Hand-over after a day with a regional prosthetics service. It runs its own clinics, owns the arms it lends out and pays for every repair. It wants a myoelectric five-finger right hand with its forearm socket, for adults with a below-elbow amputation who use it all day. Volume: 1,000 a year.

**Use.** Wearers need a fist, a key grip, a pinch of thumb and index, a three-finger grip and pointing. Each fingertip must press with 4.4 N and the thumb with 10.8 N, and a grip must hold without draining the battery. A free finger closes within 1.2 s, the thumb within 2 s. The hand carries 30 kg; an outstretched fingertip, or the thumb's pad, bears 5 kg. Fingers get knocked from behind by doors and must survive it. The hand must turn about the forearm by 150° each way and stay put against 2 N m.

**Size and supply.** At most 200 mm from wrist to longest fingertip, and 95 mm across the palm. The complete arm with battery weighs at most 860 g. One charge lasts an 8-hour day. The clinics charge 7.4 V packs; peak draw may be 43 W.

**Fit.** Hands and sockets must interchange with their stock: 53 mm collar, 47 mm spigot 15 mm long, four radial M3 screws at 90°, 11 mm behind the wrist's front face. Limbs are scanned; they end about 130 mm short of the wrist. Expect sweat and dust. Skin contact to ISO 10993.

**Repair.** A clinic technician with hand tools must be able to change a finger or the battery.

**Cost.** Works cost under €2,800 complete, tooling included.

We have the usual shop for small medical devices: machining, sheet work, casting, forming, plastics, rubber, printing and electronics, with outside suppliers for the rest.

## Design

**Holding is ten times harder than gripping**

Five kilograms on a straight fingertip is 49 N. One motor has to bend both joints of a finger, so the outer joint is coupled to the knuckle. At the open end it turns 0.74 times as fast. On the middle finger the load then works on 40 + 41 × 1.74 = 111 mm. A finger about 14 mm deep leaves a drive arm of 5.83 mm there, so the drive must hold 49 × 111 / 5.83 ≈ 930 N just off the finger's stop. Pressing with 4.4 N needs only about 90 N. The holding force must therefore stay out of the motor.

**Where five motors fit**

A 10 mm gearmotor with a 16:1 head is 36 mm long. The first segments of index and little finger are 31 mm between pivots, so it can't lie in the finger. I put it behind the knuckle: screw, bearing and motor reach 77 mm back from the pivot, and the knuckles stand 85 to 91 mm ahead of the wrist. Four modules 15 mm wide, about 21 mm apart, give a palm 85 mm across.

**A screw and a link, not a cord**

A cord round a knuckle pulley of 7 mm radius, all the depth allows, would carry 49 × 111 / 7 ≈ 780 N, stretch, and need a brake. An M4 x 0.7 screw has a lead angle of 3.6° and locks itself, so a grip costs no current. A thrust bearing rated at 1,580 N static takes the 930 N, and a tang and slot keep thrust off the gearhead.

The motor stalls at 0.059 N m. With 13° of lead and friction angle on a 1.78 mm radius, that gives about 145 N at the brass nut. The springs take about 3 N, and 142 × 5.8 / 116 ≈ 7 N remains at the straight middle fingertip, its worst position. At 1,000 rpm the nut runs 11.7 mm/s and needs 12 mm for a fist.

The link pushes a horn on the first segment through a 2.5 mm pin. Two 2.4 mm ears carry 930 / (4.8 × 2.5) = 78 MPa. The link's rear pin has 6 mm of travel in a slot of the nut, so a blow from behind folds the finger without turning the screw. The price is that the nut can't pull the finger straight, and two light springs must open each finger.

**The thumb: driven one way, set by hand the other**

The grips need the thumb beside the index for a key, and opposite the fingers for a pinch. A motor for this swing would add 14 g before its screw and housing, and push up the cost. The wearer swings the thumb by hand through 80°. Disc springs press two dry bronze plates with 750 N: 2 × 0.2 × 750 × 5.4 mm ≈ 1.6 N m, or about 20 N sideways at the thumb's pad.

Flexion is powered. A drive in the palm would have to cross the swing axis, so it sits inside the thumb, geared 64:1 on an M5 x 0.8 screw. With the same thread friction the nut could give nearly 400 N; I count on 300, for a margin. That is 1.8 N m at the root, and at least 19 N over a lever of at most 93 mm. Two links make root and outer joint bend together.

**The wrist as a dry clutch**

A powered wrist loses for the same reasons as a powered swing. A hollow rotor turns in two flanged bronze bushes. Four nested wave washers press with 445 N on two faces of 14.7 mm mean radius: 2 × 0.2 × 445 × 14.7 ≈ 2.6 N m. Two pins stop it at ±175°, so the cable through its centre can't be wound up.

**Castings, links and skins**

The four finger bases are identical, which makes 4,000 a year from one die. First segments come in two lengths, outer segments too. All are die-cast A380, as is the chassis; milling such forked shapes from solid would not serve the cost aim. Thumb frame and thumb tip are investment cast in A357-T6, because 5 kg on the thumb would bring notch corners in A380 to yield. Only holes, seats and guide faces are machined.

The drive links have a 5 mm eye on a 2 mm body, so they are metal injection moulded in 420 steel. The coupling links are flat and laser cut from 301. Lead screws and pivot pins are 420, bushes phosphor bronze; the wrist's housing, rotor and ring nut are turned from 7075-T6.

Fingertips, pads, glove, thumb sleeve and gaiter are pressed silicone. The shells of palm and thumb are PA6-GF30. The back cover is PC-ABS, which lets the radio through.

**A socket for one person**

A hand-laid carbon socket would be thinner and lighter, but needs a form and hours of lay-up for each wearer. The cost aim settles it: both sockets are printed in PA12 from the scan and painted. The outer wall is 2.6 mm, the inner 2.4 mm. The inner socket carries eight electrodes and closes in behind the elbow, which hangs the arm on the limb. The battery fits in the space between limb and wrist.

**Wires that twist**

Each motor has a six-wire lead to its own socket on the main board. The thumb's lead has a free loop inside the gaiter. Supply and data pass through a grommet in the rotor, with a loop for the wrist's turn. Two looms bring the electrodes to a round board on the spigot, which also holds a 6.3 A fuse. Motors, thrust bearings, disc springs, wave washers, battery, switch, charge port and electrode amplifiers are bought; both springs of each finger are coiled from wire.

**Building and opening it**

Each finger is built on its own base, then screwed to the chassis from the back. Index and thumb go on first, then the wrist, the other three fingers, boards, covers and silicone. The finished hand joins the socket with four screws.

To change the battery, the technician takes off the hand and unplugs the electrode looms, removes four screws at the brim, draws the inner socket and unplugs the pack. To change a finger, the glove, palm shell and back cover come off, and the main board is unscrewed and tilted back on its soldered wrist cable. Then the opening spring is unhooked and four screws come out. The gaiter is bonded to the glove, and that bond must be cut and renewed.

**Against the brief**

- Fingertip force: met, 7 N at the worst position. Thumb: met, 19 N. Both rest on assumed thread friction, and rubbing at the nut's guides will take some of the finger's 7 N.
- Closing time: met, 12 / 11.7 = 1.03 s for a finger and 5.6 / 3.3 = 1.7 s for the thumb, running free at 7.2 V.
- Grip held without current: met by the self-locking screws, whose lead angle of at most 3.6° stays under the assumed 9.4° of friction.
- Grips: the positions are met; the thumb meets the index at about 62° of swing, index and middle finger at about 77°. Choosing grips by muscle signal is to be tested.
- 30 kg carried: to be tested. With a handle at the far end of the first segments, a quarter of the load puts 74 × 40 / 5.9 ≈ 500 N on the drives of middle and ring finger, below the 930 N case. The printed sockets and their hold on the elbow are the open question.
- 5 kg on a fingertip: to be tested. Bending at the horn's notched root, in A380, has to be worked out first.
- 5 kg on the thumb: to be tested, and the tightest point. The frame's tongue sees 1,090 / (4 × 5) = 55 MPa, and its spine 75 MPa in bending. If notch corners in frame and tip treble the higher figure, they see 3 × 75 = 225 MPa. Die-cast A380 yields at about 160 MPa, A357-T6 at about 275 MPa. The factor of three is assumed, so the test must look for cracks in these corners.
- Blow from behind: to be tested. The slot gives an open finger about 44°; the load on the locked screw beyond that is still to be calculated.
- Wrist: the turn is met, ±175°. Holding is to be tested: 2.6 N m assumes a dry friction of 0.2, and 0.1 mm of wear costs 7%.
- Size: met, 178 mm long and 85 mm across the palm.
- Mass: missed. The pieces add up to about 916 g against 860 g. Printed sockets are part of the price. Before release the whole arm, not the sockets alone, must lose at least 56 g and still carry the 30 kg. How much wall sockets, chassis and wrist can give up under that load has to be worked out; the model still lacks this saving.
- Peak draw: not shown. 5.2 A × 7.4 V = 38 W, with each motor limited to 1 A, but at a full pack's 8.4 V the same current is 44 W. There the main board must draw at most 5.1 A.
- Eight hours: to be tested. At an assumed 0.15 A idle, half of the 2,400 mAh remains for gripping.
- Interchange: met in nominal size, with a 53 mm collar, 47 × 15 mm spigot and four M3 screws at 90°, 11 mm back. Their fit and the wiring to stock sockets are to be tested, and the clinics must say whether their chargers suit the port.
- Sweat and skin contact: to be tested, the latter to ISO 10993, on the painted inner socket and the steel contacts.
- Dust and all-day wear: to be tested, over a number of grips to be agreed with the service. The finger joints are greased but unsealed; grit in them would call for seals.
- Repair: met with hand tools for the battery. Changing a finger is missed as long as the gaiter is glued, and the rest of the job is to be tested: the main board must clear the screws on its short soldered cable, and the index finger, fitted before the thumb, must come out past it. Resetting the thumb's friction also means opening the palm. Regluing the gaiter takes more than hand tools, so its flange needs a joint that opens.
- Cost: not costed; parts and tooling must be priced before release. Shared finger castings, printed sockets, and a thumb swing and wrist without motors serve it.

design.py (build123d, millimetres) builds the pieces and their assembly, and ends with product, the parts list, where each made piece names the folder of its shop programs. Its other words: order: each copy with the way it comes from, and how far; show: about six seconds of the product at work; stands: false if it is held, hung or bolted down; mounted: what a wall, door or bench holds; slings: cloth or cord fast to two bodies; bends: pressed aside as the other moves; yearly: how many are made in a year; spec: the ratings, loads, sizes and flows of such a product; drives: what moves each axis; tools: tool points with their payload; harnesses: wires and cables with their ends, holds and runs, cut to length. Part 1 of 3:

FILE: design.py
"""Myoelectric right hand with five screw drives, a friction wrist and a forearm socket.

Hand frame: X from the wrist's face to the fingertips, Y out of the palm, Z toward the thumb.
Digit frame: origin on a pivot, x toward the tip, y toward the pad, z along the pivot.
"""

import math
from bisect import bisect
from functools import cache
from itertools import accumulate, pairwise

from build123d import *


def polar(radius, angle, about=(0, 0)):
    return (about[0] + radius * math.cos(math.radians(angle)), about[1] + radius * math.sin(math.radians(angle)))


DRAFT = 1.5
SLOPE = math.tan(math.radians(DRAFT))
PLAY = 0.04  # running clearance, off the shaft
BOND_GAP = 0.03  # for retaining compound, where a press fit would burst a thin eye
SINK_M2, SINK_M3 = 4.5, 6.7  # countersinks for ISO 10642

# Fingers: knuckle x, y, z, splay, first segment, outer segment
LONG, SHORT = 40, 31
TIP_LONG, TIP_RING, TIP_LITTLE = 50, 39, 35
FINGERS = {
    "index": (90.5, 0.5, 32, 2.5, SHORT, TIP_LONG),
    "middle": (89.5, -1.5, 11, 1, LONG, TIP_LONG),
    "ring": (88.5, -1.5, -10, 0, LONG, TIP_RING),
    "little": (85.5, 0.5, -31, -3.5, SHORT, TIP_LITTLE),
}
KNUCKLE_RANGE = 90
REST_BEND = 12  # of the middle joint, with the hand open
KNUCKLE_W, JOINT_W, HEAD_W = 15, 13, 11.2  # at the knuckle, at the middle joint, at the fingertip's root
EARS_W, TONGUE_W, CORE_W, SLOT_W = 10, 5, 9.1, 5.2
SIDE_GAP = 0.1
EAR_R, HUB_R, LOBE_R = 4.5, 4, 2.3
PIVOT_D, BUSH_D, PIN_D = 3, 4, 2
PIN_HOLE, PIN_TIGHT = 2.03, 1.98  # a pin runs in the castings and is pressed into its link
PIVOT_HEAD_D, PIVOT_HEAD_H, PIVOT_SLOT = 5, 0.9, (0.6, 0.5)
PIVOT_SINK, PIVOT_THREAD = 0.9, 5  # the pin's end under the screw's face, and its tapped depth
PIVOT_DOME = 0.5  # of the screw's raised head
SHORT_BUSH_L, SLEEVE_EDGE = 2.4, 0.15
SPACER_D, SPACER_BORE, SPACER_L = 4, 2.1, 1.5
BACK_Y, WEB_Y, RAIL_Y = -7, 6.5, 4.3  # mounting face, palm-side web, seat of the pad
STOP_X = 1  # shoulders that stop the finger straight
WINDOW_X = 11  # end of the window in the first segment's back
FORK_L = 5.2
SLEEVE_X = 12  # root of the silicone fingertip
HEAD_HOLE_AT, HEAD_HOLE = (10.3, -2.2), (1.2, 1.5)  # in the thumb side of the outer segment's head: diameter, depth
TANG_LONG, TANG_SHORT = 42, 29
PAD_T = 1.3

# Linkage
LINK_T, LINK_EYE_R = 2, 2.1
HORN = polar(8.5, -140)  # drive pin, about the knuckle
# The drive link's eye fills the gap between the horns: 5 kg on a bent fingertip put 930 N on the pin in double shear, and 78 MPa on its holes
HORN_R, HORN_PIN_D, HORN_HOLE, HORN_TIGHT, HORN_EYE_W = 2.5, 2.5, 2.53, 2.48, SLOT_W - 2 * SIDE_GAP
PIN_WAY = HORN_PIN_D + 0.4
ANCHOR, ANCHOR_LOBE_R = polar(7, -14), 2.7  # coupling link on the base; in a fist the drive link's eye stays outside its fork
CRANK_R, CRANK_ANGLE = 6.5, 45  # coupling link on the outer segment
CRANK = polar(CRANK_R, CRANK_ANGLE - REST_BEND)
HORN_PARTING = (HORN, (-3, -4.4))
WINDOW_PARTING = (HORN, (0, 0), (4.9, 3.4), (6.9, 3.8), (9, -5.8))
CORE_PARTING = ((0, 0), (3, -4.1))
TONGUE_PARTING = ((0, 0), ANCHOR)
SPRING_WIRE, SPRING_R, SPRING_TURNS, SPRING_PITCH, SPRING_LEG = 0.55, 2.75, 8, 0.56, 8.5  # 6 to 16 N mm, 1060 MPa at most
SPRING_SEAT = -SPRING_R - SPRING_WIRE / 2

# Screw drive
DRIVE_Y = 1
FINGER_THREAD, THUMB_THREAD = (4, 0.7, 3), (5, 0.8, 3.9)  # diameter, lead, relief
SCREW_TIP, SCREW_NOSE, SCREW_RELIEF, SCREW_COLLAR, SCREW_COLLAR_D = -6.2, -8.9, -31.4, -32.8, 11.9
BEARING_X, BEARING_D, BEARING_BORE, BEARING_W = -33.8, 12, 6, 4.5
WASHER_T, END_FLOAT = 1.3, 0.1
# Two disc springs on the collar stall the opening nut softly, at 90 N: the controller takes its zero there, and 70% of that torque frees it
BUFFER_SPRING, BUFFER_SEAT = (10, 5.2, 0.4, 0.7), (10.2, 1.6)  # outside, bore, thickness, height; diameter, depth
CHANNEL = (SCREW_COLLAR, -8.7)
CHANNEL_PLAY, CHANNEL_FLOOR = 0.3, 3.8  # the floor, from the screw's axis
LAND_Y, LAND_W, LAND_END, GUIDE_PLAY = 3.5, 4, 0.75, 0.05  # milled strip on the floor; it and the chassis seats keep the nut from tilting
RING_D, RING_BORE, RING_L, FINE_PITCH = 12.4, 6, 2.5, 0.5
GLAND_D, GLAND_BORE, GLAND_L, GLAND_SLOT = 13, 10.1, 2.8, (1.5, 0.7)
RING_X = BEARING_X - BEARING_W
SCREW_END = RING_X + 0.2
MOTOR_X = RING_X - RING_L
BLOCK_R, BLOCK_END = 7.4, MOTOR_X - GLAND_L
DRIVE_BORE = [(GLAND_D, RING_X - 1), (GLAND_D - FINE_PITCH, RING_X), (BEARING_D, SCREW_COLLAR + END_FLOAT), (BUFFER_SEAT[0], SCREW_COLLAR + BUFFER_SEAT[1])]  # diameter, where it ends
TIP_BORE = [(PIVOT_D, SCREW_TIP + 0.5), (PIVOT_D - 0.15, SCREW_TIP + 1.1)]
MOTOR_D, GEARHEAD_L, MOTOR_L, MOTOR_NOSE = 10, 12, 24, 2.3
SHAFT_D, SHAFT_L, TANG_T, TANG_L = 3, 5, 1.5, 2.5
NUT_L, NUT_W, NUT_FORK = 10, 6.1, -3
NUT_TOP, NUT_BACK = LAND_Y - GUIDE_PLAY, BACK_Y - DRIVE_Y + GUIDE_PLAY
NUT_X = -31.2  # its rear face, with the finger straight
NUT_PIN = (2.2, -5.2)
NUT_SLOT = 6  # lets a blow fold the finger
DRIVE_LINK_L = math.dist(HORN, (NUT_X + NUT_PIN[0], DRIVE_Y + NUT_PIN[1]))
# The opening spring pulls the drive link back with 1.7 to 4.2 N: with the return spring, twice what the straight finger's weight asks.
# In a fist its loops see 900 MPa, 43% of the wire's strength
OPENER_D, OPENER_WIRE, OPENER_COILS, OPENER_FREE, OPENER_L, OPENER_END = 3.8, 0.45, 46, 24.5, 30, -62.5
OPENER_TENSION = 0.6  # N, wound in
LINK_TAB, LINK_TAB_R, HOOK_HOLE, HOOK_X = (-1.5, -5.2), 1.5, 1.2, OPENER_END - 1.9
BASE_SCREWS = [(x, z) for x in (-13, -27) for z in (-5.4, 5.4)]
BASE_DOWELS = [(-20, -5.4), (-20, 5.4)]

# Thumb; its frame starts at the outer joint
THUMB_JOINT, THUMB_SPREAD, THUMB_BEND = (59.5, 21, 97.5), 48, 34
THUMB_RANGE, THUMB_OPEN = 50, 12
SWING_RANGE = 80  # from the side until the pad faces the gap between index and middle finger
THUMB_ROOT = (-62, 17)  # flexion pivot
THUMB_ANCHOR = polar(6.8, -73, THUMB_ROOT)  # the outer joint turns 0.9 times the root
THUMB_CRANK_R, THUMB_CRANK_ANGLE = 7.7, 67
THUMB_CRANK = polar(THUMB_CRANK_R, THUMB_CRANK_ANGLE - THUMB_BEND)
THUMB_LINK_T, THUMB_LINK_Z = 1.5, 3
THUMB_HORN = polar(7.5, -143)
THUMB_NECK, THUMB_NECK_R = (-5.4, 1.8), 2.4  # the tip's ears at its bone: back and pad side, and their hollow round the links' eyes
THUMB_PARTING = (THUMB_HORN, (0, 0))
THUMB_SHIFT, THUMB_NUT_W, THUMB_GEARHEAD_L = 6.3, 6.7, 15  # its drive is shorter than a finger's by the shift
THUMB_NUT_PIN = (5.5, NUT_PIN[1])  # a round hole: the thumb has no spring, so its nut pulls it open
THUMB_DRIVE_LINK_L = math.dist(Vector(THUMB_HORN).rotate(Axis.Z, THUMB_BEND), (NUT_X + THUMB_SHIFT + THUMB_NUT_PIN[0], THUMB_NUT_PIN[1], 0))
GUARD_D, GUARD_L = 12, THUMB_GEARHEAD_L + MOTOR_L + 1
SPINE_W, SPINE_R, FRAME_W, FRAME_TOP, FRAME_NOSE = 5.6, 4.4, 15, 5.2, -4.8
FRAME_BACK, FRAME_STEP, STEP_R = NUT_FORK - GUIDE_PLAY, SCREW_COLLAR + THUMB_SHIFT - 0.3, 1  # milled seat of the guide rails, and its end at the barrel
# A grip tilts the thumb's nut: its heel bears on the land and its two wings on the rails, so that the screw takes thrust only
WING_L, WING_T, WING_SPAN, WING_PLAY, WING_WAY = 4.5, 2.4, 10.8, 0.5, 11.5  # the last is the length of their pocket
GUIDE_X, GUIDE_Z, GUIDE_W, GUIDE_T, GUIDE_SCREWS = (-24.8, -5), 5.5, 4, 1.5, (-22.6, -7.1)
TIP_SEAT = [(BUSH_D, TIP_BORE[0][1]), (BUSH_D - 0.1, TIP_BORE[1][1])]  # for a bush round the thumb screw's tip
SPINE_PARTING = (polar(SPINE_R + 0.2, 0, THUMB_ROOT), (-47, 11.5), (BLOCK_END + THUMB_SHIFT, 7.6))
SEAM_X = -40  # where the sleeve meets the gaiter
SHELL_ENDS, SHELL_SCREW_X, SHELL_T, SLEEVE_T = (-44, -17), -22.5, 1.2, 1.2
SHELL_BEAD, CUFF_STRETCH = (1.2, 0.7), 0.3  # on the shell's rim, in a groove of the gaiter's cuff: length, height
STUD_X, STUD_D, STUD_HEAD = -35.5, 3, (4.2, 0.8)  # three studs button the sleeve into holes of the shell; the head's diameter and length
SWING_Y, SWING_Z, SWING_D, SWING_HEAD_D = 11, 19.5, 4, 5.5
BRACKET_X = (21.2, 35.2)
# The swing pin draws four nested pairs of disc springs in series by 0.72, to 750 N; two dry plates then hold the thumb with 1.6 N m at any angle.
CLUTCH_D, CLUTCH_T, CLUTCH_RELIEF, CLUTCH_SPRING, CLUTCH_WASHER = 12.6, 1, (9, 0.3), (12, 4.2, 0.6, 0.82), (8, SWING_D, 1)
CLUTCH_PAIR, PLATES_X = CLUTCH_SPRING[2] + CLUTCH_SPRING[3], (BRACKET_X[0] - CLUTCH_T, BRACKET_X[1] + CLUTCH_T)
CLUTCH_PAIRS = [(PLATES_X[1], 1), (PLATES_X[0], -1), (PLATES_X[0] - 2 * CLUTCH_PAIR, 1), (PLATES_X[0] - 2 * CLUTCH_PAIR, -1)]  # rim, and the way the cones point
SWING_HEAD_X = PLATES_X[1] + CLUTCH_PAIR
SWING_POSTS, SWING_POST_W = ((8, PLATES_X[0] - 3 * CLUTCH_PAIR - CLUTCH_WASHER[2]), (38.6, 42.4)), 7.2
SWING_THREAD, SWING_RELIEF, SWING_SLOT = (5.6, 12.4), (2.3, 1.1), (0.8, 0.9)  # M3, in the rear post; diameter, width; for a screwdriver
SWING_SEAT, SWING_TAPPED = 3.6, 12.5  # depths in the rear post: the pin can go 1 further in
STOP_RIB_W, STOP_RIB_Y = 3, 4.4
PLATE_SLOT, PLATE_LEG, PLATE_FOOT, PLATE_CORNER = STOP_RIB_W + 0.25, 2.2, 8, 0.6  # a friction plate's fork: gap, reach down the rib, width, radius
# Sleeve: middle x, y, turn, half height, half width, fullness
THUMB_ROWS = [
    (SEAM_X, 2.6, 0, 13.6, 13, 2.7), (-17, 1.1, 0, 12.1, 11.2, 2.7), (-7, 0.6, 8, 11.9, 10.6, 2.8), (-0.6, 0.8, 20, 12.5, 10.3, 3), (4.6, 3.2, 30, 11.2, 10, 3.2),
    (10.8, 7.1, 34, 10.3, 9.6, 3.2), (16.2, 10.2, 34, 9.1, 8.8, 3), (19.8, 12.2, 34, 7.5, 7.5, 2.7), (22.2, 13.2, 34, 5, 5.3, 2.3), (23.3, 13.7, 34, 1.5, 1.6, 2),
]
NAIL_AT, NAIL_SLOPE, NAIL_SIZE = (10.5, -10.7), 5, (21, 10.5, 3.5)  # flat on the back of the tip: middle, slope; length, width, corner
# Gaiter, at each groove from the palm up: middle X, Y, Z, tilt to the palm side, lean to the fingers, half sizes, fullness, spare on the back
GAITER_ROWS = [
    (29, 10, 13.5, 70, 12, 27.3, 22, 2.2, 0), (26.6, 14, 22, 52, 0, 23.6, 19, 2.2, 0), (25.6, 17, 28.5, 39, 1, 22.9, 18, 2.2, 4),
    (25.2, 19, 34.5, 29, 3, 22.6, 17.5, 2.2, 4.5), (24.6, 20, 41, 21, 5, 21.9, 17, 2.2, 4.5), (24.5, 20.5, 48.5, 13, 8, 19.5, 16, 2.2, 1.5),
]
GAITER_FOLDS = (-1.2, 1.2, 1.8, 2, 2, 1)  # swell of the foot, the four folds and the boot
GAITER_T, GAITER_CUFF_T = 1, 1.6  # Shore A 10; in the thumb's crotch it stretches by 45% in the pinch and 80% at full swing

# Palm: X, little-finger edge, index edge, palm side, back, fullness of the palm side and of the back
PALM_ROWS = [
    (0.5, -25.5, 25.5, 24.5, -25.5, 2, 2), (4, -30.5, 29, 24.5, -25.2, 2.2, 2.2), (9, -35.5, 33.5, 24, -24.8, 2.6, 2.5),
    (15, -39, 37.5, 23.2, -24.2, 3.1, 2.9), (22, -40.5, 40, 22, -23.6, 3.7, 3.3), (31, -40.5, 41.5, 19.5, -23, 4.1, 3.8),
    (42, -40.3, 42.3, 15.5, -22.3, 4.4, 4.4), (56, -40.3, 42.3, 13, -21.2, 5, 5), (68, -40.6, 42.5, 12, -19.8, 5.6, 5),
    (78, -41.5, 43.5, 10.5, -17.8, 6, 5), (85, -41.3, 43.3, 8, -15.8, 6, 5.4), (93, -40.3, 42.5, 3.5, -13, 5, 6),
]
SEAM_Y, SEAM_GAP, COVER_T, GLOVE_T = -2, 0.2, 1.5, 1.1  # walls
NOTCH_DEPTHS = (12, 10, 10, 9)  # behind each knuckle
PALM_FRONT = [(79, -48), (81, -31), (84, -10), (85, 11), (86, 32), (88, 48)]  # X, Z
COVER_FRONT = [(80, -48), (82, -41), (85.5, -31), (84, -20.5), (88.5, -10), (86, 0.5), (89.5, 11), (87, 21.5), (90.5, 32), (90, 42), (88, 48)]
GLOVE_EDGE = [(66.5, -48), (68.5, -35), (72.5, -10), (75, 12), (75.5, 27), (72.5, 34), (70.5, 40), (66, 48)]
CUFF_EDGE = [(28, -48), (24, -39), (16.5, -29), (13, 0), (16.5, 30), (24, 40), (28, 48)]  # round the back of the wrist
LIP_T = 1  # the glove's edge, trapped between shell and cover
GROOVES = [  # X, Z
    [(58, -41), (62.5, -12), (65, 9), (65, 25), (62.5, 36)],
    [(51, -41), (55.5, -12), (57.5, 9), (57.5, 25), (55.5, 36)],
    [(44, -41), (46.8, -20), (48, -9), (50, -4.5)],
    [(34.6, -41), (36.8, -22), (37.8, -11), (40, -6)],
]
GROOVE_W, GROOVE_DEPTH = 1.4, 0.5
# Opening in the glove and in the gaiter's flange, square to the thumb in mid swing: X, and across the swing axis
THUMB_WINDOW, WINDOW_TILT = [(7, -3), (19, -17.5), (37, -16), (44.3, -6), (44.3, 2), (38, 6), (38, 14.5), (33, 17), (21, 16), (13, 9), (7, 3)], 35
THUMB_BAY = [(7.3, 14), (17, 6.6), (38, 6.6), (44, 15), (44, 26), (41, 35), (39, 48), (18, 48), (14, 33), (7.3, 25)]  # the shell goes on past the thumb
PALM_SCREWS = [(71.5, 21.3, 7.2), (67, -19.8, 7.7), (39, -35.3, 8), (6.3, -3.5, 20)]  # X, Z, top of the post
COVER_SCREWS = [(43, 37.1), (30, -35), (74, -20.2), (77, 21.2)]
BUTTON_AT, BUTTON_SIZE, BUTTON_SEAT = (66, 1), (20, 14), -16.4  # on the back of the hand
BUTTON_SKIRT, BUTTON_WEB_T, BUTTON_STEM = (1, 1.8), 0.4, (5, 1.8)  # the stem ends 0.3 over the switch
TENDON_X, TENDON_SIZE = -9, (11, 3.6)  # dimples behind the knuckles
VALLEY = [(-9, 0), (6, -8), (6, 8)]  # between them, about each hollow of the cover's front edge

# Chassis and main board
PLATE_BACK, PLATE_TOP = -11.5, -9.5
FLANGE_X, FLANGE_TOP, FLANGE_CROWN = (4, 9.2), 14, (29, 18.5)  # the crown over the two upper screws: width, top
PLATE_OUTLINE = [(4, -20.5), (18, -20.5), (19, -29.5), (24, -35), (29, -37.7), (76.5, -37.7), (79.6, -14), (81.5, 39), (44, 39.8), (26, 35), (19, 24), (4, 24)]
TIE_POST = (9, 26.7)  # holds the thumb's lead
SEAT_X, SEAT_Z, SEAT_W = (-30, -10.5), 4.4, 5.8
OPENER_WAY, TAB_WAY, LINK_WAY = (-19.5, 4.2), (-14.9, 2.6), (2.8, 0.85)  # between the seats: end and width of two slots, width and depth of a groove
GLIDE_TAPE, GLIDE_X = (41, 8, 0.1), 47  # on the board, where two opening springs run close to it
BOARD_Y, BOARD_T = -13, 1
BOARD_OUTLINE = [(14, -5), (25, -5), (25, -30), (68, -30), (68, -11), (77, -9), (77, 11), (68, 13), (68, 33), (25, 33), (25, 3.4), (14, 3.4)]
MOTOR_SOCKETS = (27.5, 7.7, -11, -23, 17.6)  # Z of J1 to J5 on the rear edge
BOARD_SCREWS = [(52, -19.3), (60, 20.6), (36, 0)]

COLLAR_D, COLLAR_H, SPIGOT_D, SPIGOT_L = 53, 2, 47, 15
WRIST_RANGE, SOCKET_TURN = 175, 6
SOCKET_SCREW_X = -11
HUB_D, HUB_BORE, HUB_THREAD, HUB_END = 26, 9.5, 24, -13.5
ROTOR_D, ROTOR_BACK, PILOT_D, PILOT_L, ROTOR_BOLT_R = 39.6, 1.6, 11.5, 1.5, 10.4
ROTOR_BOLT_TURNS = (-120, -38, 38, 120)  # two on the palm side, where a load on the fingers pulls
WRIST_BUSH_D, WRIST_BUSH_L, THRUST_D, THRUST_T = 29, 2.1, 32.6, 1  # two flanged bushes and a thrust washer
WRIST_RECESS_D, WRIST_NUT_D, WRIST_NUT_T, TAKE_UP = 37, 34.4, 5, (26.4, 0.6)  # the nut's counterbore passes over the journal
SPANNER_HOLE_R, SPANNER_HOLE = 14.8, (2.5, 2.8)
KEYWAY_W, KEYWAY_FLOOR, KEYWAY_END, KEYWAY_R, KEY_PLAY, LOCK_SCREW_L = 3.1, 11, 1.1, 1.3, 0.2, 6  # two, for the washer's tabs and the nut's set screw
# Four nested wave washers, squeezed by 1.4, press with 445 N: two dry faces then hold 2.6 N m, and 0.1 of wear takes 7% of that
WAVE_OD, WAVE_ID, WAVE_T, WAVE_H, WAVES, WAVE_NEST = 32.6, 26.4, 0.5, 2.7, 3, 4
WRIST_WEB = (-7.5, ROTOR_BACK - WAVE_H - 2 * THRUST_T)  # the housing's faces under the bushes' flanges
WASHER_RECESS_D, STOP_RECESS = 33.2, (41, 0.5)
HUB_SHOULDER, HUB_RELIEF = WRIST_WEB[0] - THRUST_T, (23.2, 1.1)
STOP_PIN_D, STOP_PIN_L, STOP_PIN_R, STOP_HOLE = 1.5, 4, 18.1, (1.55, 2.5)
WRIST_BOARD_D, WRIST_BOARD_HOLE, WRIST_BOARD_T, WRIST_BOARD_SCREW_R = 46.6, 13, 1.6, 20.7
WRIST_SOCKETS = {"J1": (-14.5, 0), "J2": (14.5, 0), "J3": (0, -10.2), "J4": (0, 17.2), "J5": (0, -17.2)}
GROMMET_L = 9
WRIST_END = -COLLAR_H - SPIGOT_L

# Socket: radius, distance along the wrist's axis
SOCKET_ROWS = [(26.3, -2), (29, -22), (31.6, -43), (34.4, -63), (38, -86), (41.2, -107), (44.6, -145), (46.5, -200)]
SOCKET_T = 2.6
AXIS_HEIGHT, SOCKET_END = SOCKET_ROWS[-1]
PRINT_PLAY = 0.1  # a side
SWITCH_X, SWITCH_SIZE, SWITCH_D, SWITCH_SINK, SWITCH_L = -74, (24, 20), 16, 1.2, 14
PORT_X, PORT_TURN, PORT_D, PORT_L = -110, 8, 8, 12
SWITCH_PANEL, PORT_PANEL = (21, 3), (14, 3.4)  # flats inside the wall: diameter, thickness
BATTERY, BATTERY_X, BATTERY_DROP, BATTERY_PAD = (71, 37, 20), -52, 22, (1.5, 20, 12)
BAY_T, BAY_PLAY, BAY_L, BAY_ROOF = 1.6, 0.3, 62, 40  # the battery's pocket
# Inner socket, outside: nose, dome, cone for the electrodes, flare, brim
LINER_NOSE, LINER_T = -125, 2.4
LINER_CONE = ((32, -146), (35.5, -180))
LINER_R = AXIS_HEIGHT - SOCKET_T - PRINT_PLAY
FIN_X, FIN_W, BRIM_SCREW_X, BRIM_INSERT = -158, 8, -180, (4, 6)  # four fins seat it in the outer socket and take the screws
# Round the elbow, inside: distance, half depth, half width. The wings close in behind the epicondyles and hang the arm on them
ELBOW_ROWS = [(-222, 41.5, 40.5), (-245, 41, 37), (-258, 40.5, 33), (-271, 40, 30), (-286, 40.5, 33)]
ELBOW_TRIM = [(60, -209), (27, -217), (27, -283), (-12, -283), (-28, -255), (-60, -249)]  # x, distance: low in the crook, so that the elbow bends
ELECTRODES, ELECTRODE_X, ELECTRODE_SIZE, CONTACT_PITCH = 8, -164, (26, 10, 5), 9.5  # the middle contact of three is the reference
CONTACT_D, CONTACT_H, CONTACT_L, CONTACT_DEPTH, CONTACT_KEY = 6.5, 1.7, 7, 4.3, (2, 1.1)
CONTACT_PAD, GASKET, GASKET_R, GASKET_FITTED = 0.3, (28, 10.6, 1), 2.5, 0.85  # flat pads on both sides of the wall; the seal under each amplifier

LOW = (Align.CENTER, Align.CENTER, Align.MIN)
HIGH = (Align.CENTER, Align.CENTER, Align.MAX)


# ---------------------------------------------------------------- outlines and lofts


def outline(*points, radius=0):
    """A polygon, with its corners rounded if a radius is given."""
    turning = sum(a[0] * b[1] - b[0] * a[1] for a, b in pairwise([*points, points[0]]))
    with BuildSketch() as sketch:
        Polygon(*(points if turning > 0 else points[::-1]), align=None)
        if radius:
            fillet(sketch.vertices(), radius)
    return sketch.sketch


def belt(*posts):
    """The outline of a belt led anticlockwise round posts (x, y, radius); a negative radius is a hollow."""
    runs = []
    for (x0, y0, r0), (x1, y1, r1) in pairwise([*posts, posts[0]]):
        heading = math.degrees(math.atan2(y1 - y0, x1 - x0) + math.asin((r0 - r1) / math.hypot(x1 - x0, y1 - y0)))
        runs.append((polar(r0, heading - 90, (x0, y0)), polar(r1, heading - 90, (x1, y1)), heading))
    with BuildSketch() as sketch:
        with BuildLine():
            for (start, end, heading), (onward, _, _) in pairwise([*runs, runs[0]]):
                Line(start, end)
                if math.dist(end, onward) > 1e-6:
                    TangentArc(end, onward, tangent=polar(1, heading))
        make_face()
    return sketch.sketch


def cheek(profile, z0, z1, parting=((0, 0),), slot=False):
    """A side profile between z0 and z1, drafted both ways from the parting line; a slot widens from it."""
    reach = 20
    lean = reach * SLOPE * (-1 if slot else 1)
    line = [(-90, parting[0][1]), *(parting if len(parting) > 1 else ()), (90, parting[-1][1])]
    with BuildPart() as part:
        for (x0, y0), (x1, y1) in pairwise(line):
            section = outline((y0, z0), (y0 + reach, z0 + lean), (y0 + reach, z1 - lean), (y0, z1), (y0 - reach, z1 - lean), (y0 - reach, z0 + lean))
            extrude(Plane.YZ.offset(x0) * section, math.hypot(x1 - x0, y1 - y0), dir=Vector(x1 - x0, y1 - y0).normalized())
        extrude(profile, reach, both=True, mode=Mode.INTERSECT)
    return part.part


def bar_section(x, y0, y1, width, back_r, pad_r):
    """A drafted section across x, widest at y = 0, with rounded corners."""
    half = width / 2
    with BuildSketch(Plane.YZ.offset(x)) as sketch:
        add(outline((0, -half), (y1, y1 * SLOPE - half), (y1, half - y1 * SLOPE), (0, half), (y0, half + y0 * SLOPE), (y0, -half - y0 * SLOPE)))
        fillet(sketch.vertices().group_by(Axis.X)[0], back_r)
        fillet(sketch.vertices().group_by(Axis.X)[-1], pad_r)
    return sketch.sketch.face()


def level(y):
    """The plane at height y on which a sketch has the hand's X and Z; its normal points to the back."""
    return Plane.XZ.offset(-y)


def facing(origin, normal):
    return Plane(origin, z_dir=normal)


def drilled(d, depth, thread=0, thread_depth=0, sink=0, point=118):
    """A hole down from z = 0 with the drill's point; the thread stands at its major diameter."""
    mouth = (thread or d) / 2
    wall = [(sink / 2 + 0.8, 0.8), (mouth, mouth - sink / 2)] if sink else [(mouth, 0.8)]
    wall += [(mouth, -thread_depth), (d / 2, -thread_depth)] if thread else []
    return turned((0, 0.8), *wall, (d / 2, -depth), (0, -depth - d / 2 / math.tan(math.radians(point / 2))))


def turned(*points):
    """A profile of (radius, z) revolved about z."""
    with BuildPart() as part:
        revolve(Plane.XZ * outline(*points), Axis.Z)
    return part.part


def sleeve(outside, bore, length, edge=SLEEVE_EDGE):
    return turned((bore / 2, 0), (outside / 2 - edge, 0), (outside / 2, edge), (outside / 2, length - edge), (outside / 2 - edge, length), (bore / 2, length))


def arch(half, high, full, count, lean=0):
    """Evenly spaced points over half an oval; full is 2 for an ellipse and 6 for nearly square."""
    turns = [k * math.pi / 400 for k in range(401)]
    rise = [math.sin(t) ** (2 / full) if 0 < k < 400 else 0 for k, t in enumerate(turns)]
    fine = [Vector((half - lean * r) * math.copysign(abs(math.cos(t)) ** (2 / full), math.cos(t)), high * r) for t, r in zip(turns, rise)]
    run = [0, *accumulate((b - a).length for a, b in pairwise(fine))]
    spots = [(bisect(run, s) - 1, s) for s in (run[-1] * k / count for k in range(1, count))]
    return [fine[0], *(fine[i] + (fine[i + 1] - fine[i]) * ((s - run[i]) / (run[i + 1] - run[i])) for i, s in spots), fine[-1]]


def oval(plane, half_x, half_y, full=2, back=None):
    """Two arches that meet, each with its draft, where a mould parts; the back one may have a height and fullness of its own."""
    edges = []
    for side, shape in ((1, (half_y, full)), (-1, back or (half_y, full))):
        points = arch(half_x, *shape, 8)
        ways = [side * (way * plane.y_dir - SLOPE * plane.x_dir) * (points[1] - points[0]).length for way in (1, -1)]
        edges.append(Edge.make_spline([plane.from_local_coords(side * p) for p in points], ways, parameters=list(range(len(points))), scale=False))
    return Wire(edges)


def even(rows, count, sizes=(1, 2, 3)):
    """Rows at even steps, on curves that pass through the given rows and never overshoot them."""
    steps = [math.hypot(b[0] - a[0], max(abs(b[i] - a[i]) for i in sizes)) for a, b in pairwise(rows)]
    rates = [[(v - u) / h for u, v in zip(a, b)] for (a, b), h in zip(pairwise(rows), steps)]
    slopes = [rates[0], *([2 * p * q / (p + q) if p * q > 0 else 0 for p, q in zip(a, b)] for a, b in pairwise(rates)), rates[-1]]
    starts, out = [0, *accumulate(steps)], []
    for s in (starts[-1] * i / (count - 1) for i in range(count)):
        k = min(bisect(starts, s), len(steps)) - 1
        t, h = (s - starts[k]) / steps[k], steps[k]
        weights = ((1 + 2 * t) * (1 - t) ** 2, t * t * (3 - 2 * t), t * (1 - t) ** 2 * h, t * t * (t - 1) * h)
        out.append([sum(w * v for w, v in zip(weights, column)) for column in zip(rows[k], rows[k + 1], slopes[k], slopes[k + 1])])
    return out


def across(x, y=0, turn=0):
    """The plane across a digit at (x, y), turned toward the pad."""
    return Plane((x, y, 0), x_dir=(*polar(1, turn + 90), 0), z_dir=(*polar(1, turn), 0))


# ---------------------------------------------------------------- screw drive


def land(shift):
    """Middle and length of the strip that guides the nut."""
    return (sum(CHANNEL) + shift) / 2, CHANNEL[1] - CHANNEL[0] - shift - 2 * LAND_END


def drive_channel(axis_y, stock, width=NUT_W, shift=0):
    """The cored channel in which the nut slides."""
    middle, length = land(shift)
    with BuildPart() as channel:
        with BuildSketch(level(axis_y + CHANNEL_FLOOR)):
            with Locations((middle, 0)):
                RectangleRounded(length + 2 * LAND_END, width + CHANNEL_PLAY, 0.3)
        extrude(amount=14, taper=-DRAFT)
        with BuildSketch(level(axis_y + CHANNEL_FLOOR)):
            with Locations((middle, 0)):
                RectangleRounded(length, LAND_W, 1.8)
        extrude(amount=CHANNEL_FLOOR - LAND_Y + stock, taper=10, mode=Mode.SUBTRACT)
    return channel.part


def drive_block(axis_y, shift=0):
    """The barrel round the bearing."""
    with BuildPart() as block:
        with Locations(facing((BLOCK_END + shift, axis_y, 0), (1, 0, 0))):
            Cylinder(BLOCK_R, DRIVE_BORE[-1][1] + 1.2 - BLOCK_END, align=LOW)
        chamfer(block.edges().group_by(Axis.X)[-1], 1)
    return block.part


def drive_core(axis_y, shift=0):
    """The die's side pin, which cores the barrel."""
    return Pos(shift, axis_y, 0) * Rot(0, 90, 0) * turned((0, BLOCK_END - 1), (5.4, BLOCK_END - 1), (4.8, CHANNEL[0] - 1.6), (0, CHANNEL[0] - 1.6))


def drive_bore(axis_y, shift=0, tip=TIP_BORE):
    """Thread for the motor's gland, seats of thrust bearing, collar and buffer, and the journal of the screw's tip, all in line."""
    steps = [*((d, end + shift) for d, end in DRIVE_BORE), *tip]
    starts = [BLOCK_END + shift - 1, *(end for _, end in steps)]
    wall = [(d / 2, x) for (d, end), start in zip(steps, starts) for x in (start, end)]
    return Pos(0, axis_y, 0) * Rot(0, 90, 0) * turned((0, starts[0]), *wall, (0, starts[-1] + 0.5))


def lead_screw(size, shift=0):
    """Its thread locks itself; the slot takes the gearhead's tang, and the collar the pull that opens the thumb."""
    journal, tip, crest, root, collar = (BEARING_BORE - PLAY / 4) / 2, (PIVOT_D - PLAY) / 2, size[0] / 2, size[2] / 2, SCREW_COLLAR_D / 2
    rear = [
        (0, SCREW_END), (journal - 0.3, SCREW_END), (journal, SCREW_END + 0.3), (journal, BEARING_X), (collar, BEARING_X), (collar, SCREW_COLLAR),
        (root, SCREW_COLLAR), (root, SCREW_RELIEF), (crest, SCREW_RELIEF),
    ]
    front = [(crest, SCREW_NOSE - 0.3), (crest - 0.3, SCREW_NOSE), (tip, SCREW_NOSE), (tip, SCREW_TIP - 0.3), (tip - 0.3, SCREW_TIP), (0, SCREW_TIP)]
    with BuildPart() as screw:
        add(turned(*((r, z + shift) for r, z in rear), *front))
        with Locations((0, 0, SCREW_END + shift)):
            Box(BEARING_D, TANG_T, TANG_L, align=LOW, mode=Mode.SUBTRACT)
    return screw.part


def make_lead_screw():
    return lead_screw(FINGER_THREAD)


def make_thumb_screw():
    """Shorter than a finger's, and thicker for its 64:1 gearhead."""
    return lead_screw(THUMB_THREAD, THUMB_SHIFT)


def nut_slot():
    with BuildSketch() as slot:
        with Locations((NUT_PIN[0] + NUT_SLOT / 2, NUT_PIN[1])):
            SlotCenterToCenter(NUT_SLOT, PIN_D + PLAY)
    return slot.sketch


def thumb_nut_hole():
    with BuildSketch() as eye:
        with Locations(THUMB_NUT_PIN):
            Circle(PIN_HOLE / 2)
    return eye.sketch


def nut_side():
    return outline((0, NUT_BACK), (NUT_L, NUT_BACK), (NUT_L, NUT_TOP), (0, NUT_TOP), radius=0.5)


def forked_nut(eye, width, size):
    with BuildPart() as nut:
        extrude(nut_side(), width / 2, both=True)
        with Locations((NUT_L / 2, NUT_FORK, 0)):  # fork for the drive link
            Box(2 * NUT_L, 6, LINK_T + 2 * SIDE_GAP, align=(Align.CENTER, Align.MAX, Align.CENTER), mode=Mode.SUBTRACT)
        extrude(eye, width, both=True, mode=Mode.SUBTRACT)
        with Locations(Plane.YZ):
            Hole(size[0] / 2)
    return nut.part


def make_drive_nut():
    return forked_nut(nut_slot(), NUT_W, FINGER_THREAD)


def make_thumb_nut():
    with BuildPart() as nut:
        add(forked_nut(thumb_nut_hole(), THUMB_NUT_W, THUMB_THREAD))
        with Locations(*[(NUT_L, NUT_FORK, side * (WING_SPAN + THUMB_NUT_W) / 4) for side in (1, -1)]):
            Box(WING_L, WING_T, (WING_SPAN - THUMB_NUT_W) / 2, align=(Align.MAX, Align.MIN, Align.CENTER))
    return nut.part


def make_motor_ring():
    """A flange on the gearhead's M6 x 0.5 nose; it slides onto the bore's step at any angle, and backs the bearing."""
    return sleeve(RING_D, RING_BORE, RING_L, 0.05)


def gland(length, tail_d):
    """M13 x 0.5; it goes on over the gearhead's nose before the motor ring, and clamps that once the motor's lead has been aimed."""
    crest, bore = GLAND_D / 2, GLAND_BORE / 2
    tail = [(tail_d / 2, -length)] if length > GLAND_L else []
    with BuildPart() as nut:
        add(turned((bore, 0), (crest - 0.3, 0), (crest, -0.3), (crest, crest - tail_d / 2 - GLAND_L), (tail_d / 2, -GLAND_L), *tail, (bore, -length)))
        with Locations((0, 0, -length)):  # for an open face spanner, which forks the motor from the side
            Box(2 * GLAND_D, *GLAND_SLOT, align=LOW, mode=Mode.SUBTRACT)
    return nut.part


def make_motor_gland():
    return gland(GLAND_L, GLAND_D - 0.6)


def make_motor_guard():
    """The thumb's gland runs on as a tube past the encoder, and leads a knock on the heel of the hand into the frame."""
    return gland(GUARD_L, GUARD_D)


def straight_link(length, thick, eye, waist):
    with BuildPart() as link:
        with BuildSketch() as blank:
            with Locations((length / 2, 0)):
                Rectangle(length, 2 * waist)
            with Locations((0, 0), (length, 0)):
                Circle(eye)
            fillet([v for v in blank.vertices() if abs(v.Y) > waist / 2], 2)
        extrude(amount=thick / 2, both=True)
    return link.part


def drive_link_moulding(length, tab):
    """A flat link with a wide eye for the horn's pin, and on a finger a tab for the opening spring."""
    half, rim = HORN_EYE_W / 2, LINK_EYE_R - HORN_EYE_W / 2 * SLOPE
    with BuildPart() as link:
        add(straight_link(length, LINK_T, LINK_EYE_R, 1.6))
        with Locations(*[facing((length, 0, 0), (0, 0, side)) for side in (1, -1)]):
            add(turned((0, LINK_T / 2), (LINK_EYE_R, LINK_T / 2), (rim, half - SLEEVE_EDGE), (rim - SLEEVE_EDGE, half), (0, half)))
        if tab:
            extrude(belt((0, 0, LINK_EYE_R), (*LINK_TAB, LINK_TAB_R), (3.6, -3.6, -2), (4, -0.6, 1)), LINK_T / 2, both=True)
    return link.part


def reamed_drive_link(length, tab):
    with BuildPart() as link:
        add(drive_link_moulding(length, tab))
        Hole(PIN_TIGHT / 2)
        with Locations((length, 0)):
            Hole(HORN_TIGHT / 2)
    return link.part


def make_drive_link():
    with BuildPart() as link:
        add(reamed_drive_link(DRIVE_LINK_L, tab=True))
        with Locations(LINK_TAB):
            Hole(HOOK_HOLE / 2)
    return link.part


def make_thumb_drive_link():
    return reamed_drive_link(THUMB_DRIVE_LINK_L, tab=False)


# ---------------------------------------------------------------- fingers


def finger_base_casting(stock=0):
    gap, back = EARS_W / 2 + SIDE_GAP, BACK_Y - stock
    with BuildPart() as base:
        extrude(bar_section(BLOCK_END, BACK_Y - 1, WEB_Y, KNUCKLE_W, 0.3, 2.6), 50)
        with BuildSketch():
            add(outline((BLOCK_END, back), (STOP_X, back), (STOP_X, 0), (0, 4.4), (-5.6, 4.4), (-6.8, 7), (BLOCK_END, 7)))
            Circle(EAR_R)
        extrude(amount=10, both=True, mode=Mode.INTERSECT)
        add(drive_block(DRIVE_Y))
        add(drive_core(DRIVE_Y), mode=Mode.SUBTRACT)
        # room for the first segment's ears and horns, then the tongue between them
        add(cheek(outline((-9.4, -9), (12, -9), (12, 9), (-4.6, 9), (-4.4, 2.8), (-9.2, -1.5)), -gap, gap, slot=True), mode=Mode.SUBTRACT)
        tongue = belt((-10, -1.5, 0), (-5.2, -2.5, -1), (0, 0, HUB_R), (*ANCHOR, ANCHOR_LOBE_R), (0, 0.2, HUB_R), (-10, 4.2, 0))
        add(cheek(tongue, -TONGUE_W / 2, TONGUE_W / 2, TONGUE_PARTING))
        fork = LINK_T / 2 + SIDE_GAP
        add(cheek(outline((2.4, -9), (12, -9), (12, 9), (-0.9, 9), (2.9, -1)), -fork, fork, TONGUE_PARTING, slot=True), mode=Mode.SUBTRACT)
        add(drive_channel(DRIVE_Y, stock), mode=Mode.SUBTRACT)
        pin_way = belt((*HORN, PIN_WAY / 2), (HORN[0], BACK_Y - 2, PIN_WAY / 2 + 0.2))  # lets the horn's pin in
        extrude(pin_way, 10, both=True, mode=Mode.SUBTRACT)
    return base.part


def make_finger_base():
    with BuildPart() as base:
        add(finger_base_casting())
        add(drive_bore(DRIVE_Y), mode=Mode.SUBTRACT)
        with Locations((0, 0, KNUCKLE_W / 2)):
            add(drilled(PIVOT_D, 20, sink=SINK_M2), mode=Mode.SUBTRACT)
        with Locations(ANCHOR):
            Hole(PIN_HOLE / 2)
        with Locations(*[facing((x, BACK_Y, z), (0, -1, 0)) for x, z in BASE_SCREWS]):
            add(drilled(1.6, 7, 2, 5.8), mode=Mode.SUBTRACT)
        with Locations(*[facing((x, BACK_Y, z), (0, -1, 0)) for x, z in BASE_DOWELS]):
            add(drilled(2.05, 3.5), mode=Mode.SUBTRACT)
    return base.part


def first_segment_casting(length):
    fork, slot, floor_end = CORE_W / 2 + SIDE_GAP, SLOT_W / 2, length - FORK_L
    with BuildPart() as segment:
        stations = [(STOP_X + 0.02, BACK_Y, KNUCKLE_W, 0.6), (8, BACK_Y, KNUCKLE_W, 2.2), (14, -6.7, JOINT_W, 3), (length + 5, -4.6, JOINT_W, 1.2)]
        loft([bar_section(x, back, 6, width, corner, 0.5) for x, back, width, corner in stations], ruled=True)
        side = belt((0, -8, 0), (length - 9, -8, 0), (length, 0, RAIL_Y), (0, RAIL_Y, 0))
        extrude(side, 10, both=True, mode=Mode.INTERSECT)
        extrude(belt((0, 0, EAR_R + 0.2), (5, 9, 0), (-5, 9, 0)), 10, both=True, mode=Mode.SUBTRACT)  # clears the base's ears
        ears = belt((*HORN, HORN_R), (-1, -7.4, -2.6), (7, -4.8, 0), (7, 4, 0), (0, 0, HUB_R))
        add(cheek(ears, -EARS_W / 2, EARS_W / 2, HORN_PARTING))
        window = outline((-12, -9), (WINDOW_X + 0.3, -9), (WINDOW_X, -5.8), (WINDOW_X + 0.4, 9), (-12, 9))
        add(cheek(window, -slot, slot, WINDOW_PARTING, slot=True), mode=Mode.SUBTRACT)
        # trough for the coupling link; the end of its floor seats the spring's leg
        trough = outline((9.4, -5.4), (12, -5.4), (length - 11, SPRING_SEAT), (floor_end, SPRING_SEAT), (floor_end, 9), (9, 9))
        add(cheek(trough, 6 * SLOPE - fork, fork - 6 * SLOPE, ((0, -6),), slot=True), mode=Mode.SUBTRACT)
        add(cheek(outline((floor_end, -9), (length + 9, -9), (length + 9, 9), (floor_end, 9)), -fork, fork, slot=True), mode=Mode.SUBTRACT)
        add(cheek(outline((4.9, 2.9), (6.9, 3.3), (6.7, 5.3), (5.1, 5.3), radius=0.4), -5.6, 5.6))  # cross bar ahead of the knuckle
    return segment.part


def first_segment(length):
    with BuildPart() as segment:
        add(first_segment_casting(length))
        Hole(BUSH_D / 2)
        with Locations(HORN):
            Hole(HORN_HOLE / 2)
        with Locations((length, 0, JOINT_W / 2)):
            add(drilled(PIVOT_D, 20, sink=SINK_M2), mode=Mode.SUBTRACT)
    return segment.part


def make_long_first_segment():
    return first_segment(LONG)


def make_short_first_segment():
    return first_segment(SHORT)


def tang(reach):
    """The bone inside a silicone fingertip"""
    with BuildPart() as bone:
        loft([bar_section(SLEEVE_X - 1, -3.4, 3, 7, 1.5, 1.5), bar_section(reach - 1, -2.8, 1.2, 5.6, 1.5, 1), bar_section(reach, -2, 0.7, 4, 1, 0.5)], ruled=True)
    return bone.part


def outer_segment_casting(reach):
    slot = SLOT_W / 2
    with BuildPart() as segment:
        extrude(bar_section(2, -5.8, 5.6, HEAD_W, 2.4, 1.4), SLEEVE_X)
        face = SLEEVE_X - 7 * SLOPE
        head = belt((3.4, -7, 0), (face, -7, 0), (SLEEVE_X, 0, 0), (face, 7, 0), (8, 7, 0), (4.6, -0.8, -3.2), (3.2, -4, 0))
        extrude(head, 10, both=True, mode=Mode.INTERSECT)
        ears = belt((0, 0, HUB_R), (9, -4.6, 0), (10.5, 0, 0), (10, 5.2, 0), (*CRANK, LOBE_R))
        add(cheek(ears, -CORE_W / 2, CORE_W / 2, CORE_PARTING))
        add(tang(reach))
        add(cheek(outline((-6, -9), (3.8, -9), (3.8, 9), (-6, 9)), -slot, slot, slot=True), mode=Mode.SUBTRACT)
        pocket = outline((3.8, SPRING_SEAT), (10.2, SPRING_SEAT), (10.5, 9), (3.8, 9))  # its floor seats the spring's leg
        add(cheek(pocket, 6 * SLOPE - slot, slot - 6 * SLOPE, ((0, -6),), slot=True), mode=Mode.SUBTRACT)
    return segment.part


def outer_segment(reach):
    with BuildPart() as segment:
        add(outer_segment_casting(reach))
        Hole(BUSH_D / 2)
        with Locations(CRANK):
            Hole(PIN_HOLE / 2)
        with Locations((*HEAD_HOLE_AT, HEAD_W / 2)):
            add(drilled(*HEAD_HOLE), mode=Mode.SUBTRACT)
    return segment.part


def make_long_outer_segment():
    return outer_segment(TANG_LONG)


def make_short_outer_segment():
    return outer_segment(TANG_SHORT)


@cache
def fingertip_skin(length):
    waist = (SLEEVE_X + length) / 2
    rows = [  # x, back, pad side, half width, fullness
        (SLEEVE_X, -5.8, 5.6, 5.7, 3.6), (waist - 2, -5.9, 3.4, 5.5, 2.8), (length - 8, -4.8, 4.6, 5.7, 2.4), (length - 4, -3.8, 4.7, 5.1, 2.2),
        (length - 1.4, -2.2, 3.9, 3.5, 2.1), (length - 0.3, -0.6, 2.6, 1.8, 2), (length, 0.5, 1.5, 0.6, 2),
    ]
    return Solid.make_loft([oval(across(x, (y0 + y1) / 2), (y1 - y0) / 2, half, full) for x, y0, y1, half, full in even(rows, 22)])


def fingertip(length, reach):
    with BuildPart() as tip:
        add(fingertip_skin(length))
        add(tang(reach), mode=Mode.SUBTRACT)
    return tip.part


def make_long_fingertip():
    return fingertip(TIP_LONG, TANG_LONG)


def make_ring_fingertip():
    return fingertip(TIP_RING, TANG_SHORT)


def make_little_fingertip():
    return fingertip(TIP_LITTLE, TANG_SHORT)


def finger_pad(length):
    """Closes the first segment's trough; notch and slit let the coupling link rise."""
    end, half = length - 9, JOINT_W / 2 - 0.3
    with BuildPart() as pad:
        extrude(level(RAIL_Y) * outline((7, -half - 0.4), (end, -half), (end, half), (7, half + 0.4), radius=1.5), -PAD_T)
        fillet(pad.edges().group_by(Axis.Y)[-1], 0.8)
        keel = CORE_W / 2 + SIDE_GAP + 0.05  # locates it between the rails
        extrude(level(RAIL_Y) * outline((9.4, -keel), (end - 1, -keel), (end - 1, keel), (9.4, keel), radius=0.6), 1.2)
        with BuildSketch(level(RAIL_Y)):
            with Locations((end + 2.2, 0)):
                Circle(4.8)
            with Locations((end, 0)):
                SlotOverall(length / 2 + 1, LINK_T + 0.4)
        extrude(amount=4, both=True, mode=Mode.SUBTRACT)
    return pad.part


def make_long_finger_pad():
    return finger_pad(LONG)


def make_short_finger_pad():
    return finger_pad(SHORT)


def coupling_link(length):
    """Crossed link from the base's tongue to the outer segment, bowed round the spring."""
    crank = polar(CRANK_R, CRANK_ANGLE, (length, 0))
    with BuildPart() as link:
        extrude(belt((*ANCHOR, LINK_EYE_R), (length - 2, -4.5, -8), (*crank, LINK_EYE_R), (length - 2, -1, 8)), LINK_T / 2, both=True)
        with Locations(ANCHOR, crank):
            Hole(PIN_TIGHT / 2)
    return link.part


def make_long_coupling_link():
    return coupling_link(LONG)


def make_short_coupling_link():
    return coupling_link(SHORT)

def pivot_pin(width):
    """Slotted head below z = 0; a countersunk M2 screw closes the far end."""
    shank, head, end = (PIVOT_D - PLAY) / 2, PIVOT_HEAD_D / 2, width - PIVOT_SINK
    with BuildPart() as pin:
        add(turned((0, -PIVOT_HEAD_H), (head, -PIVOT_HEAD_H), (head, 0), (shank, 0), (shank, end), (0, end)))
        with Locations((0, 0, end)):
            add(drilled(1.6, PIVOT_THREAD + 1, 2, PIVOT_THREAD, SINK_M2 - 2 * PIVOT_SINK), mode=Mode.SUBTRACT)
        with Locations((0, 0, -PIVOT_HEAD_H)):
            Box(2 * PIVOT_HEAD_D, *PIVOT_SLOT, align=LOW, mode=Mode.SUBTRACT)
    return pin.part


def make_knuckle_pin():
    return pivot_pin(KNUCKLE_W)


def make_joint_pin():
    return pivot_pin(JOINT_W)


def make_thumb_tip_pin():
    return pivot_pin(EARS_W)


def make_short_bush():
    return sleeve(BUSH_D - BOND_GAP, PIVOT_D, SHORT_BUSH_L)


def make_long_bush():
    return sleeve(BUSH_D - BOND_GAP, PIVOT_D, CORE_W)


def make_link_spacer():
    return sleeve(SPACER_D, SPACER_BORE, SPACER_L)


def make_return_spring():
    """A leg for each segment; the eight close coils are drawn as a ring"""
    half = SPRING_TURNS * SPRING_PITCH / 2
    with BuildPart() as spring:
        with BuildSketch(Plane.XZ):
            with Locations((SPRING_R, 0)):
                RectangleRounded(SPRING_WIRE + 0.04, 2 * half + SPRING_WIRE + 0.04, 0.2)
        revolve(axis=Axis.Z)
        with Locations(facing((0, -SPRING_R, -half), (-1, 0, 0)), facing((*polar(SPRING_R, REST_BEND - 90), half), (*polar(1, REST_BEND), 0))):
            Cylinder(SPRING_WIRE / 2, SPRING_LEG, align=LOW)
    return spring.part


# ---------------------------------------------------------------- thumb

THUMB_PLANE = Plane(THUMB_JOINT, x_dir=Vector(1, 0, 0).rotate(Axis.Y, -THUMB_SPREAD), z_dir=(0, 1, 0))
ROOT_AT = THUMB_PLANE.from_local_coords(THUMB_ROOT)
ANCHOR_AT = THUMB_PLANE.from_local_coords(THUMB_ANCHOR)
THUMB_LINK_END = polar(THUMB_CRANK_R, THUMB_CRANK_ANGLE)
THUMB_LINK_L = math.dist(THUMB_ANCHOR, THUMB_LINK_END)
SHELL_POST_Y = 10.3  # the frame's post under the shell's screw


def wing_pocket():
    with BuildPart() as pocket:
        with BuildSketch(level(NUT_FORK + WING_T + WING_PLAY)):
            with Locations((SCREW_NOSE - WING_WAY / 2, 0)):
                RectangleRounded(WING_WAY, WING_SPAN + WING_PLAY, 0.9)
        extrude(amount=6, taper=-DRAFT)
        fillet(pocket.edges().group_by(Axis.Y)[-1], 0.7)
    return pocket.part


def thumb_frame_casting(stock=0):
    """A drive channel whose walls meet in a solid nose behind the tip's tongue, and a spine to the root pivot, as deep as the shell allows"""
    # 5 kg on the open thumb's pad pull the tongue with 1090 N, 55 MPa across its eye, and bend the spine to 75 MPa
    back = FRAME_BACK - stock
    with BuildPart() as frame:
        extrude(bar_section(-31, -5, FRAME_TOP, FRAME_W, 0.8, 3), 28)
        side = outline((-29.7, -6), (FRAME_NOSE - 0.5, -6), (FRAME_NOSE, 0), (FRAME_NOSE - 0.15, 4.4), (-14, 6), (-29.7, 6), (-30, 0))  # the nose dips under the links
        extrude(side, 10, both=True, mode=Mode.INTERSECT)
        add(drive_block(0, THUMB_SHIFT))
        extrude(outline((FRAME_STEP - 0.2, -9), (0, -9), (0, back), (FRAME_STEP, back), radius=STEP_R), 10, both=True, mode=Mode.SUBTRACT)
        tongue = belt((-8, -2.9, 0), (-4.2, -3.9, -1), (0, 0, HUB_R), (-8, 4.3, 0))
        add(cheek(tongue, -TONGUE_W / 2, TONGUE_W / 2))
        spine = belt(
            (*THUMB_ROOT, SPINE_R), (-37.5, 14.7, 8), (-34, 6.6, 0), (-34, 4, 0), (-13, 4, 0), (-20, SHELL_POST_Y - 1, 1),
            (-26.7, SHELL_POST_Y + 10, -10), (-37, 4.9, 8), (-42, 24, -10),
        )
        add(cheek(spine, -SPINE_W / 2, SPINE_W / 2, SPINE_PARTING))
        with BuildSketch(mode=Mode.PRIVATE) as hub:
            with Locations(THUMB_ROOT):
                Circle(HUB_R)
        add(cheek(hub.sketch, -CORE_W / 2, CORE_W / 2, (THUMB_ROOT,)))
        add([drive_channel(0, stock, THUMB_NUT_W, THUMB_SHIFT), drive_core(0, THUMB_SHIFT)], mode=Mode.SUBTRACT)
        add(wing_pocket(), mode=Mode.SUBTRACT)
    return frame.part


def guide_screw_places():
    return [facing((x, FRAME_BACK, side * GUIDE_Z), (0, -1, 0)).location for x in GUIDE_SCREWS for side in (-1, 1)]


def make_thumb_frame():
    with BuildPart() as frame:
        add(thumb_frame_casting())
        add(drive_bore(0, THUMB_SHIFT, TIP_SEAT), mode=Mode.SUBTRACT)
        with Locations((0, 0), THUMB_ROOT):
            Hole(BUSH_D / 2)
        with Locations(facing((SHELL_SCREW_X, SHELL_POST_Y, 0), (0, 1, 0))):
            add(drilled(1.6, 5.2, 2, 4.2), mode=Mode.SUBTRACT)
        with Locations(*guide_screw_places()):
            add(drilled(1.6, 6.2, 2, 5.2), mode=Mode.SUBTRACT)
    return frame.part


def make_guide_rail():
    """One on each wall of the thumb's frame, behind a wing of the nut"""
    x0, x1 = GUIDE_X
    with BuildPart() as rail:
        with BuildSketch():
            with Locations(((x0 + x1) / 2, 0)):
                RectangleRounded(x1 - x0, GUIDE_W, 1.5)
        extrude(amount=GUIDE_T / 2, both=True)
        with Locations(*[(x, 0) for x in GUIDE_SCREWS]):
            Hole(1.1)
    return rail.part


def thumb_tang():
    with BuildPart() as bone:
        loft([bar_section(9.4, -6.5, 6, 12, 3, 3), bar_section(19, -5.5, 4.5, 10.4, 3, 3), bar_section(22, -3.5, 2, 6.5, 2, 1.5)], ruled=True)
    return bone.part


def thumb_tip_casting():
    """Ears with the drive horn, a lug for the two links, and the bone of the tip"""
    slot, gap = SLOT_W / 2, outline((-12, -9), (4.5, -9), (4.25, 0), (4.5, 9), (-12, 9))
    with BuildPart() as tip:
        ears = belt((*THUMB_HORN, LOBE_R), *[(10, y, 0) for y in THUMB_NECK], (*THUMB_CRANK, -THUMB_NECK_R), (0, 0, HUB_R))
        add(cheek(ears, -EARS_W / 2, EARS_W / 2, THUMB_PARTING))
        add(cheek(gap, -slot, slot, THUMB_PARTING, slot=True), mode=Mode.SUBTRACT)
        add(cheek(belt((4, 0, 0), (10, 0, 0), (10, 5.4, 0), (*THUMB_CRANK, LOBE_R)) - gap, -SPINE_W / 2, SPINE_W / 2))
        add(thumb_tang())
        loft([bar_section(9.4, -6.5, 6, 12, 3, 3), bar_section(9.1, -4, 1.2, 9, 1, 0.5)], ruled=True)
        extrude(level(2) * outline((12, -2.6), (18, -2.6), (18, 2.6), (12, 2.6), radius=1.5), 10, taper=-3, mode=Mode.SUBTRACT)
    return tip.part


def make_thumb_tip():
    with BuildPart() as tip:
        add(thumb_tip_casting())
        with Locations((0, 0, EARS_W / 2)):
            add(drilled(PIVOT_D, 20, sink=SINK_M2), mode=Mode.SUBTRACT)
        with Locations(THUMB_HORN):
            Hole(HORN_HOLE / 2)
        with Locations(THUMB_CRANK):
            Hole(PIN_HOLE / 2)
    return tip.part


def make_thumb_link():
    """One of two struts; 5 kg on the thumb's pad put 235 N on each"""
    with BuildPart() as link:
        add(straight_link(THUMB_LINK_L, THUMB_LINK_T, 2, 1.5))
        with Locations((0, 0), (THUMB_LINK_L, 0)):
            Hole(PIN_TIGHT / 2)
    return link.part


def swing_point(out, up, turn=0):
    """Y and Z of a point that lies out toward the thumb and up from the swing axis once the thumb has swung by turn."""
    point = Vector(out, up).rotate(Axis.Z, -turn)
    return (SWING_Y + point.Y, SWING_Z + point.X)


def bracket_section():
    """Seen along the swing axis: the bay under the hub meets the chassis rib at both ends of the swing."""
    flank, top = STOP_RIB_W / 2 + 0.04, ANCHOR_AT.Z + 3.2
    low, high = THUMB_JOINT[1] - JOINT_W / 2, THUMB_JOINT[1] + JOINT_W / 2
    hub = (SWING_Y, SWING_Z, CLUTCH_D / 2 + 0.1)
    blank = belt(
        (*swing_point(flank + 0.6, -7.2), 0.6), (*swing_point(flank - 2.6, -6.4), -2.6), (SWING_Y, SWING_Z, 3.8),
        (*swing_point(2.6 - flank, -6.4, SWING_RANGE), -2.6), (*swing_point(-flank - 0.6, -7.2, SWING_RANGE), 0.6), hub,
        (high - 5, SWING_Z + 14.5, 5), (high, top, 0), (low, top, 0), (low - 4, SWING_Z + 11, -4), hub,
    )
    with BuildSketch() as section:
        add(blank)
        with Locations((THUMB_JOINT[1], ROOT_AT.Z + 8.5)):  # fork for the thumb's spine
            RectangleRounded(CORE_W + 2 * SIDE_GAP, 30, 2.6, mode=Mode.SUBTRACT)
    return section.sketch


def bracket_side():
    """Seen along the flexion pivot: the cheeks round the root pivot and the links' anchor."""
    x0, x1 = BRACKET_X
    return belt((x0, 5, 0), (x1, 5, 0), (x1 - 4.6, ROOT_AT.Z + 1, 4.6), (ANCHOR_AT.X, ANCHOR_AT.Z, 2.8), (x0 + 4, ROOT_AT.Z - 4, 4))


def make_friction_plate():
    """One on each end of the bracket; its fork straddles the stop rib of the chassis, so that it slides but can't turn"""
    crest, r = STOP_RIB_Y - SWING_Y, PLATE_CORNER
    toe = crest - PLATE_LEG + r
    leg = [(toe, PLATE_FOOT / 2 - r, r), (toe, PLATE_SLOT / 2 + r, r), (crest, PLATE_SLOT / 2 - r, -r)]
    with BuildPart() as plate:
        extrude(belt((0, 0, CLUTCH_D / 2), *leg, *((x, -y, radius) for x, y, radius in leg[::-1])), CLUTCH_T / 2, both=True)
        Hole(SWING_D / 2)
    return plate.part
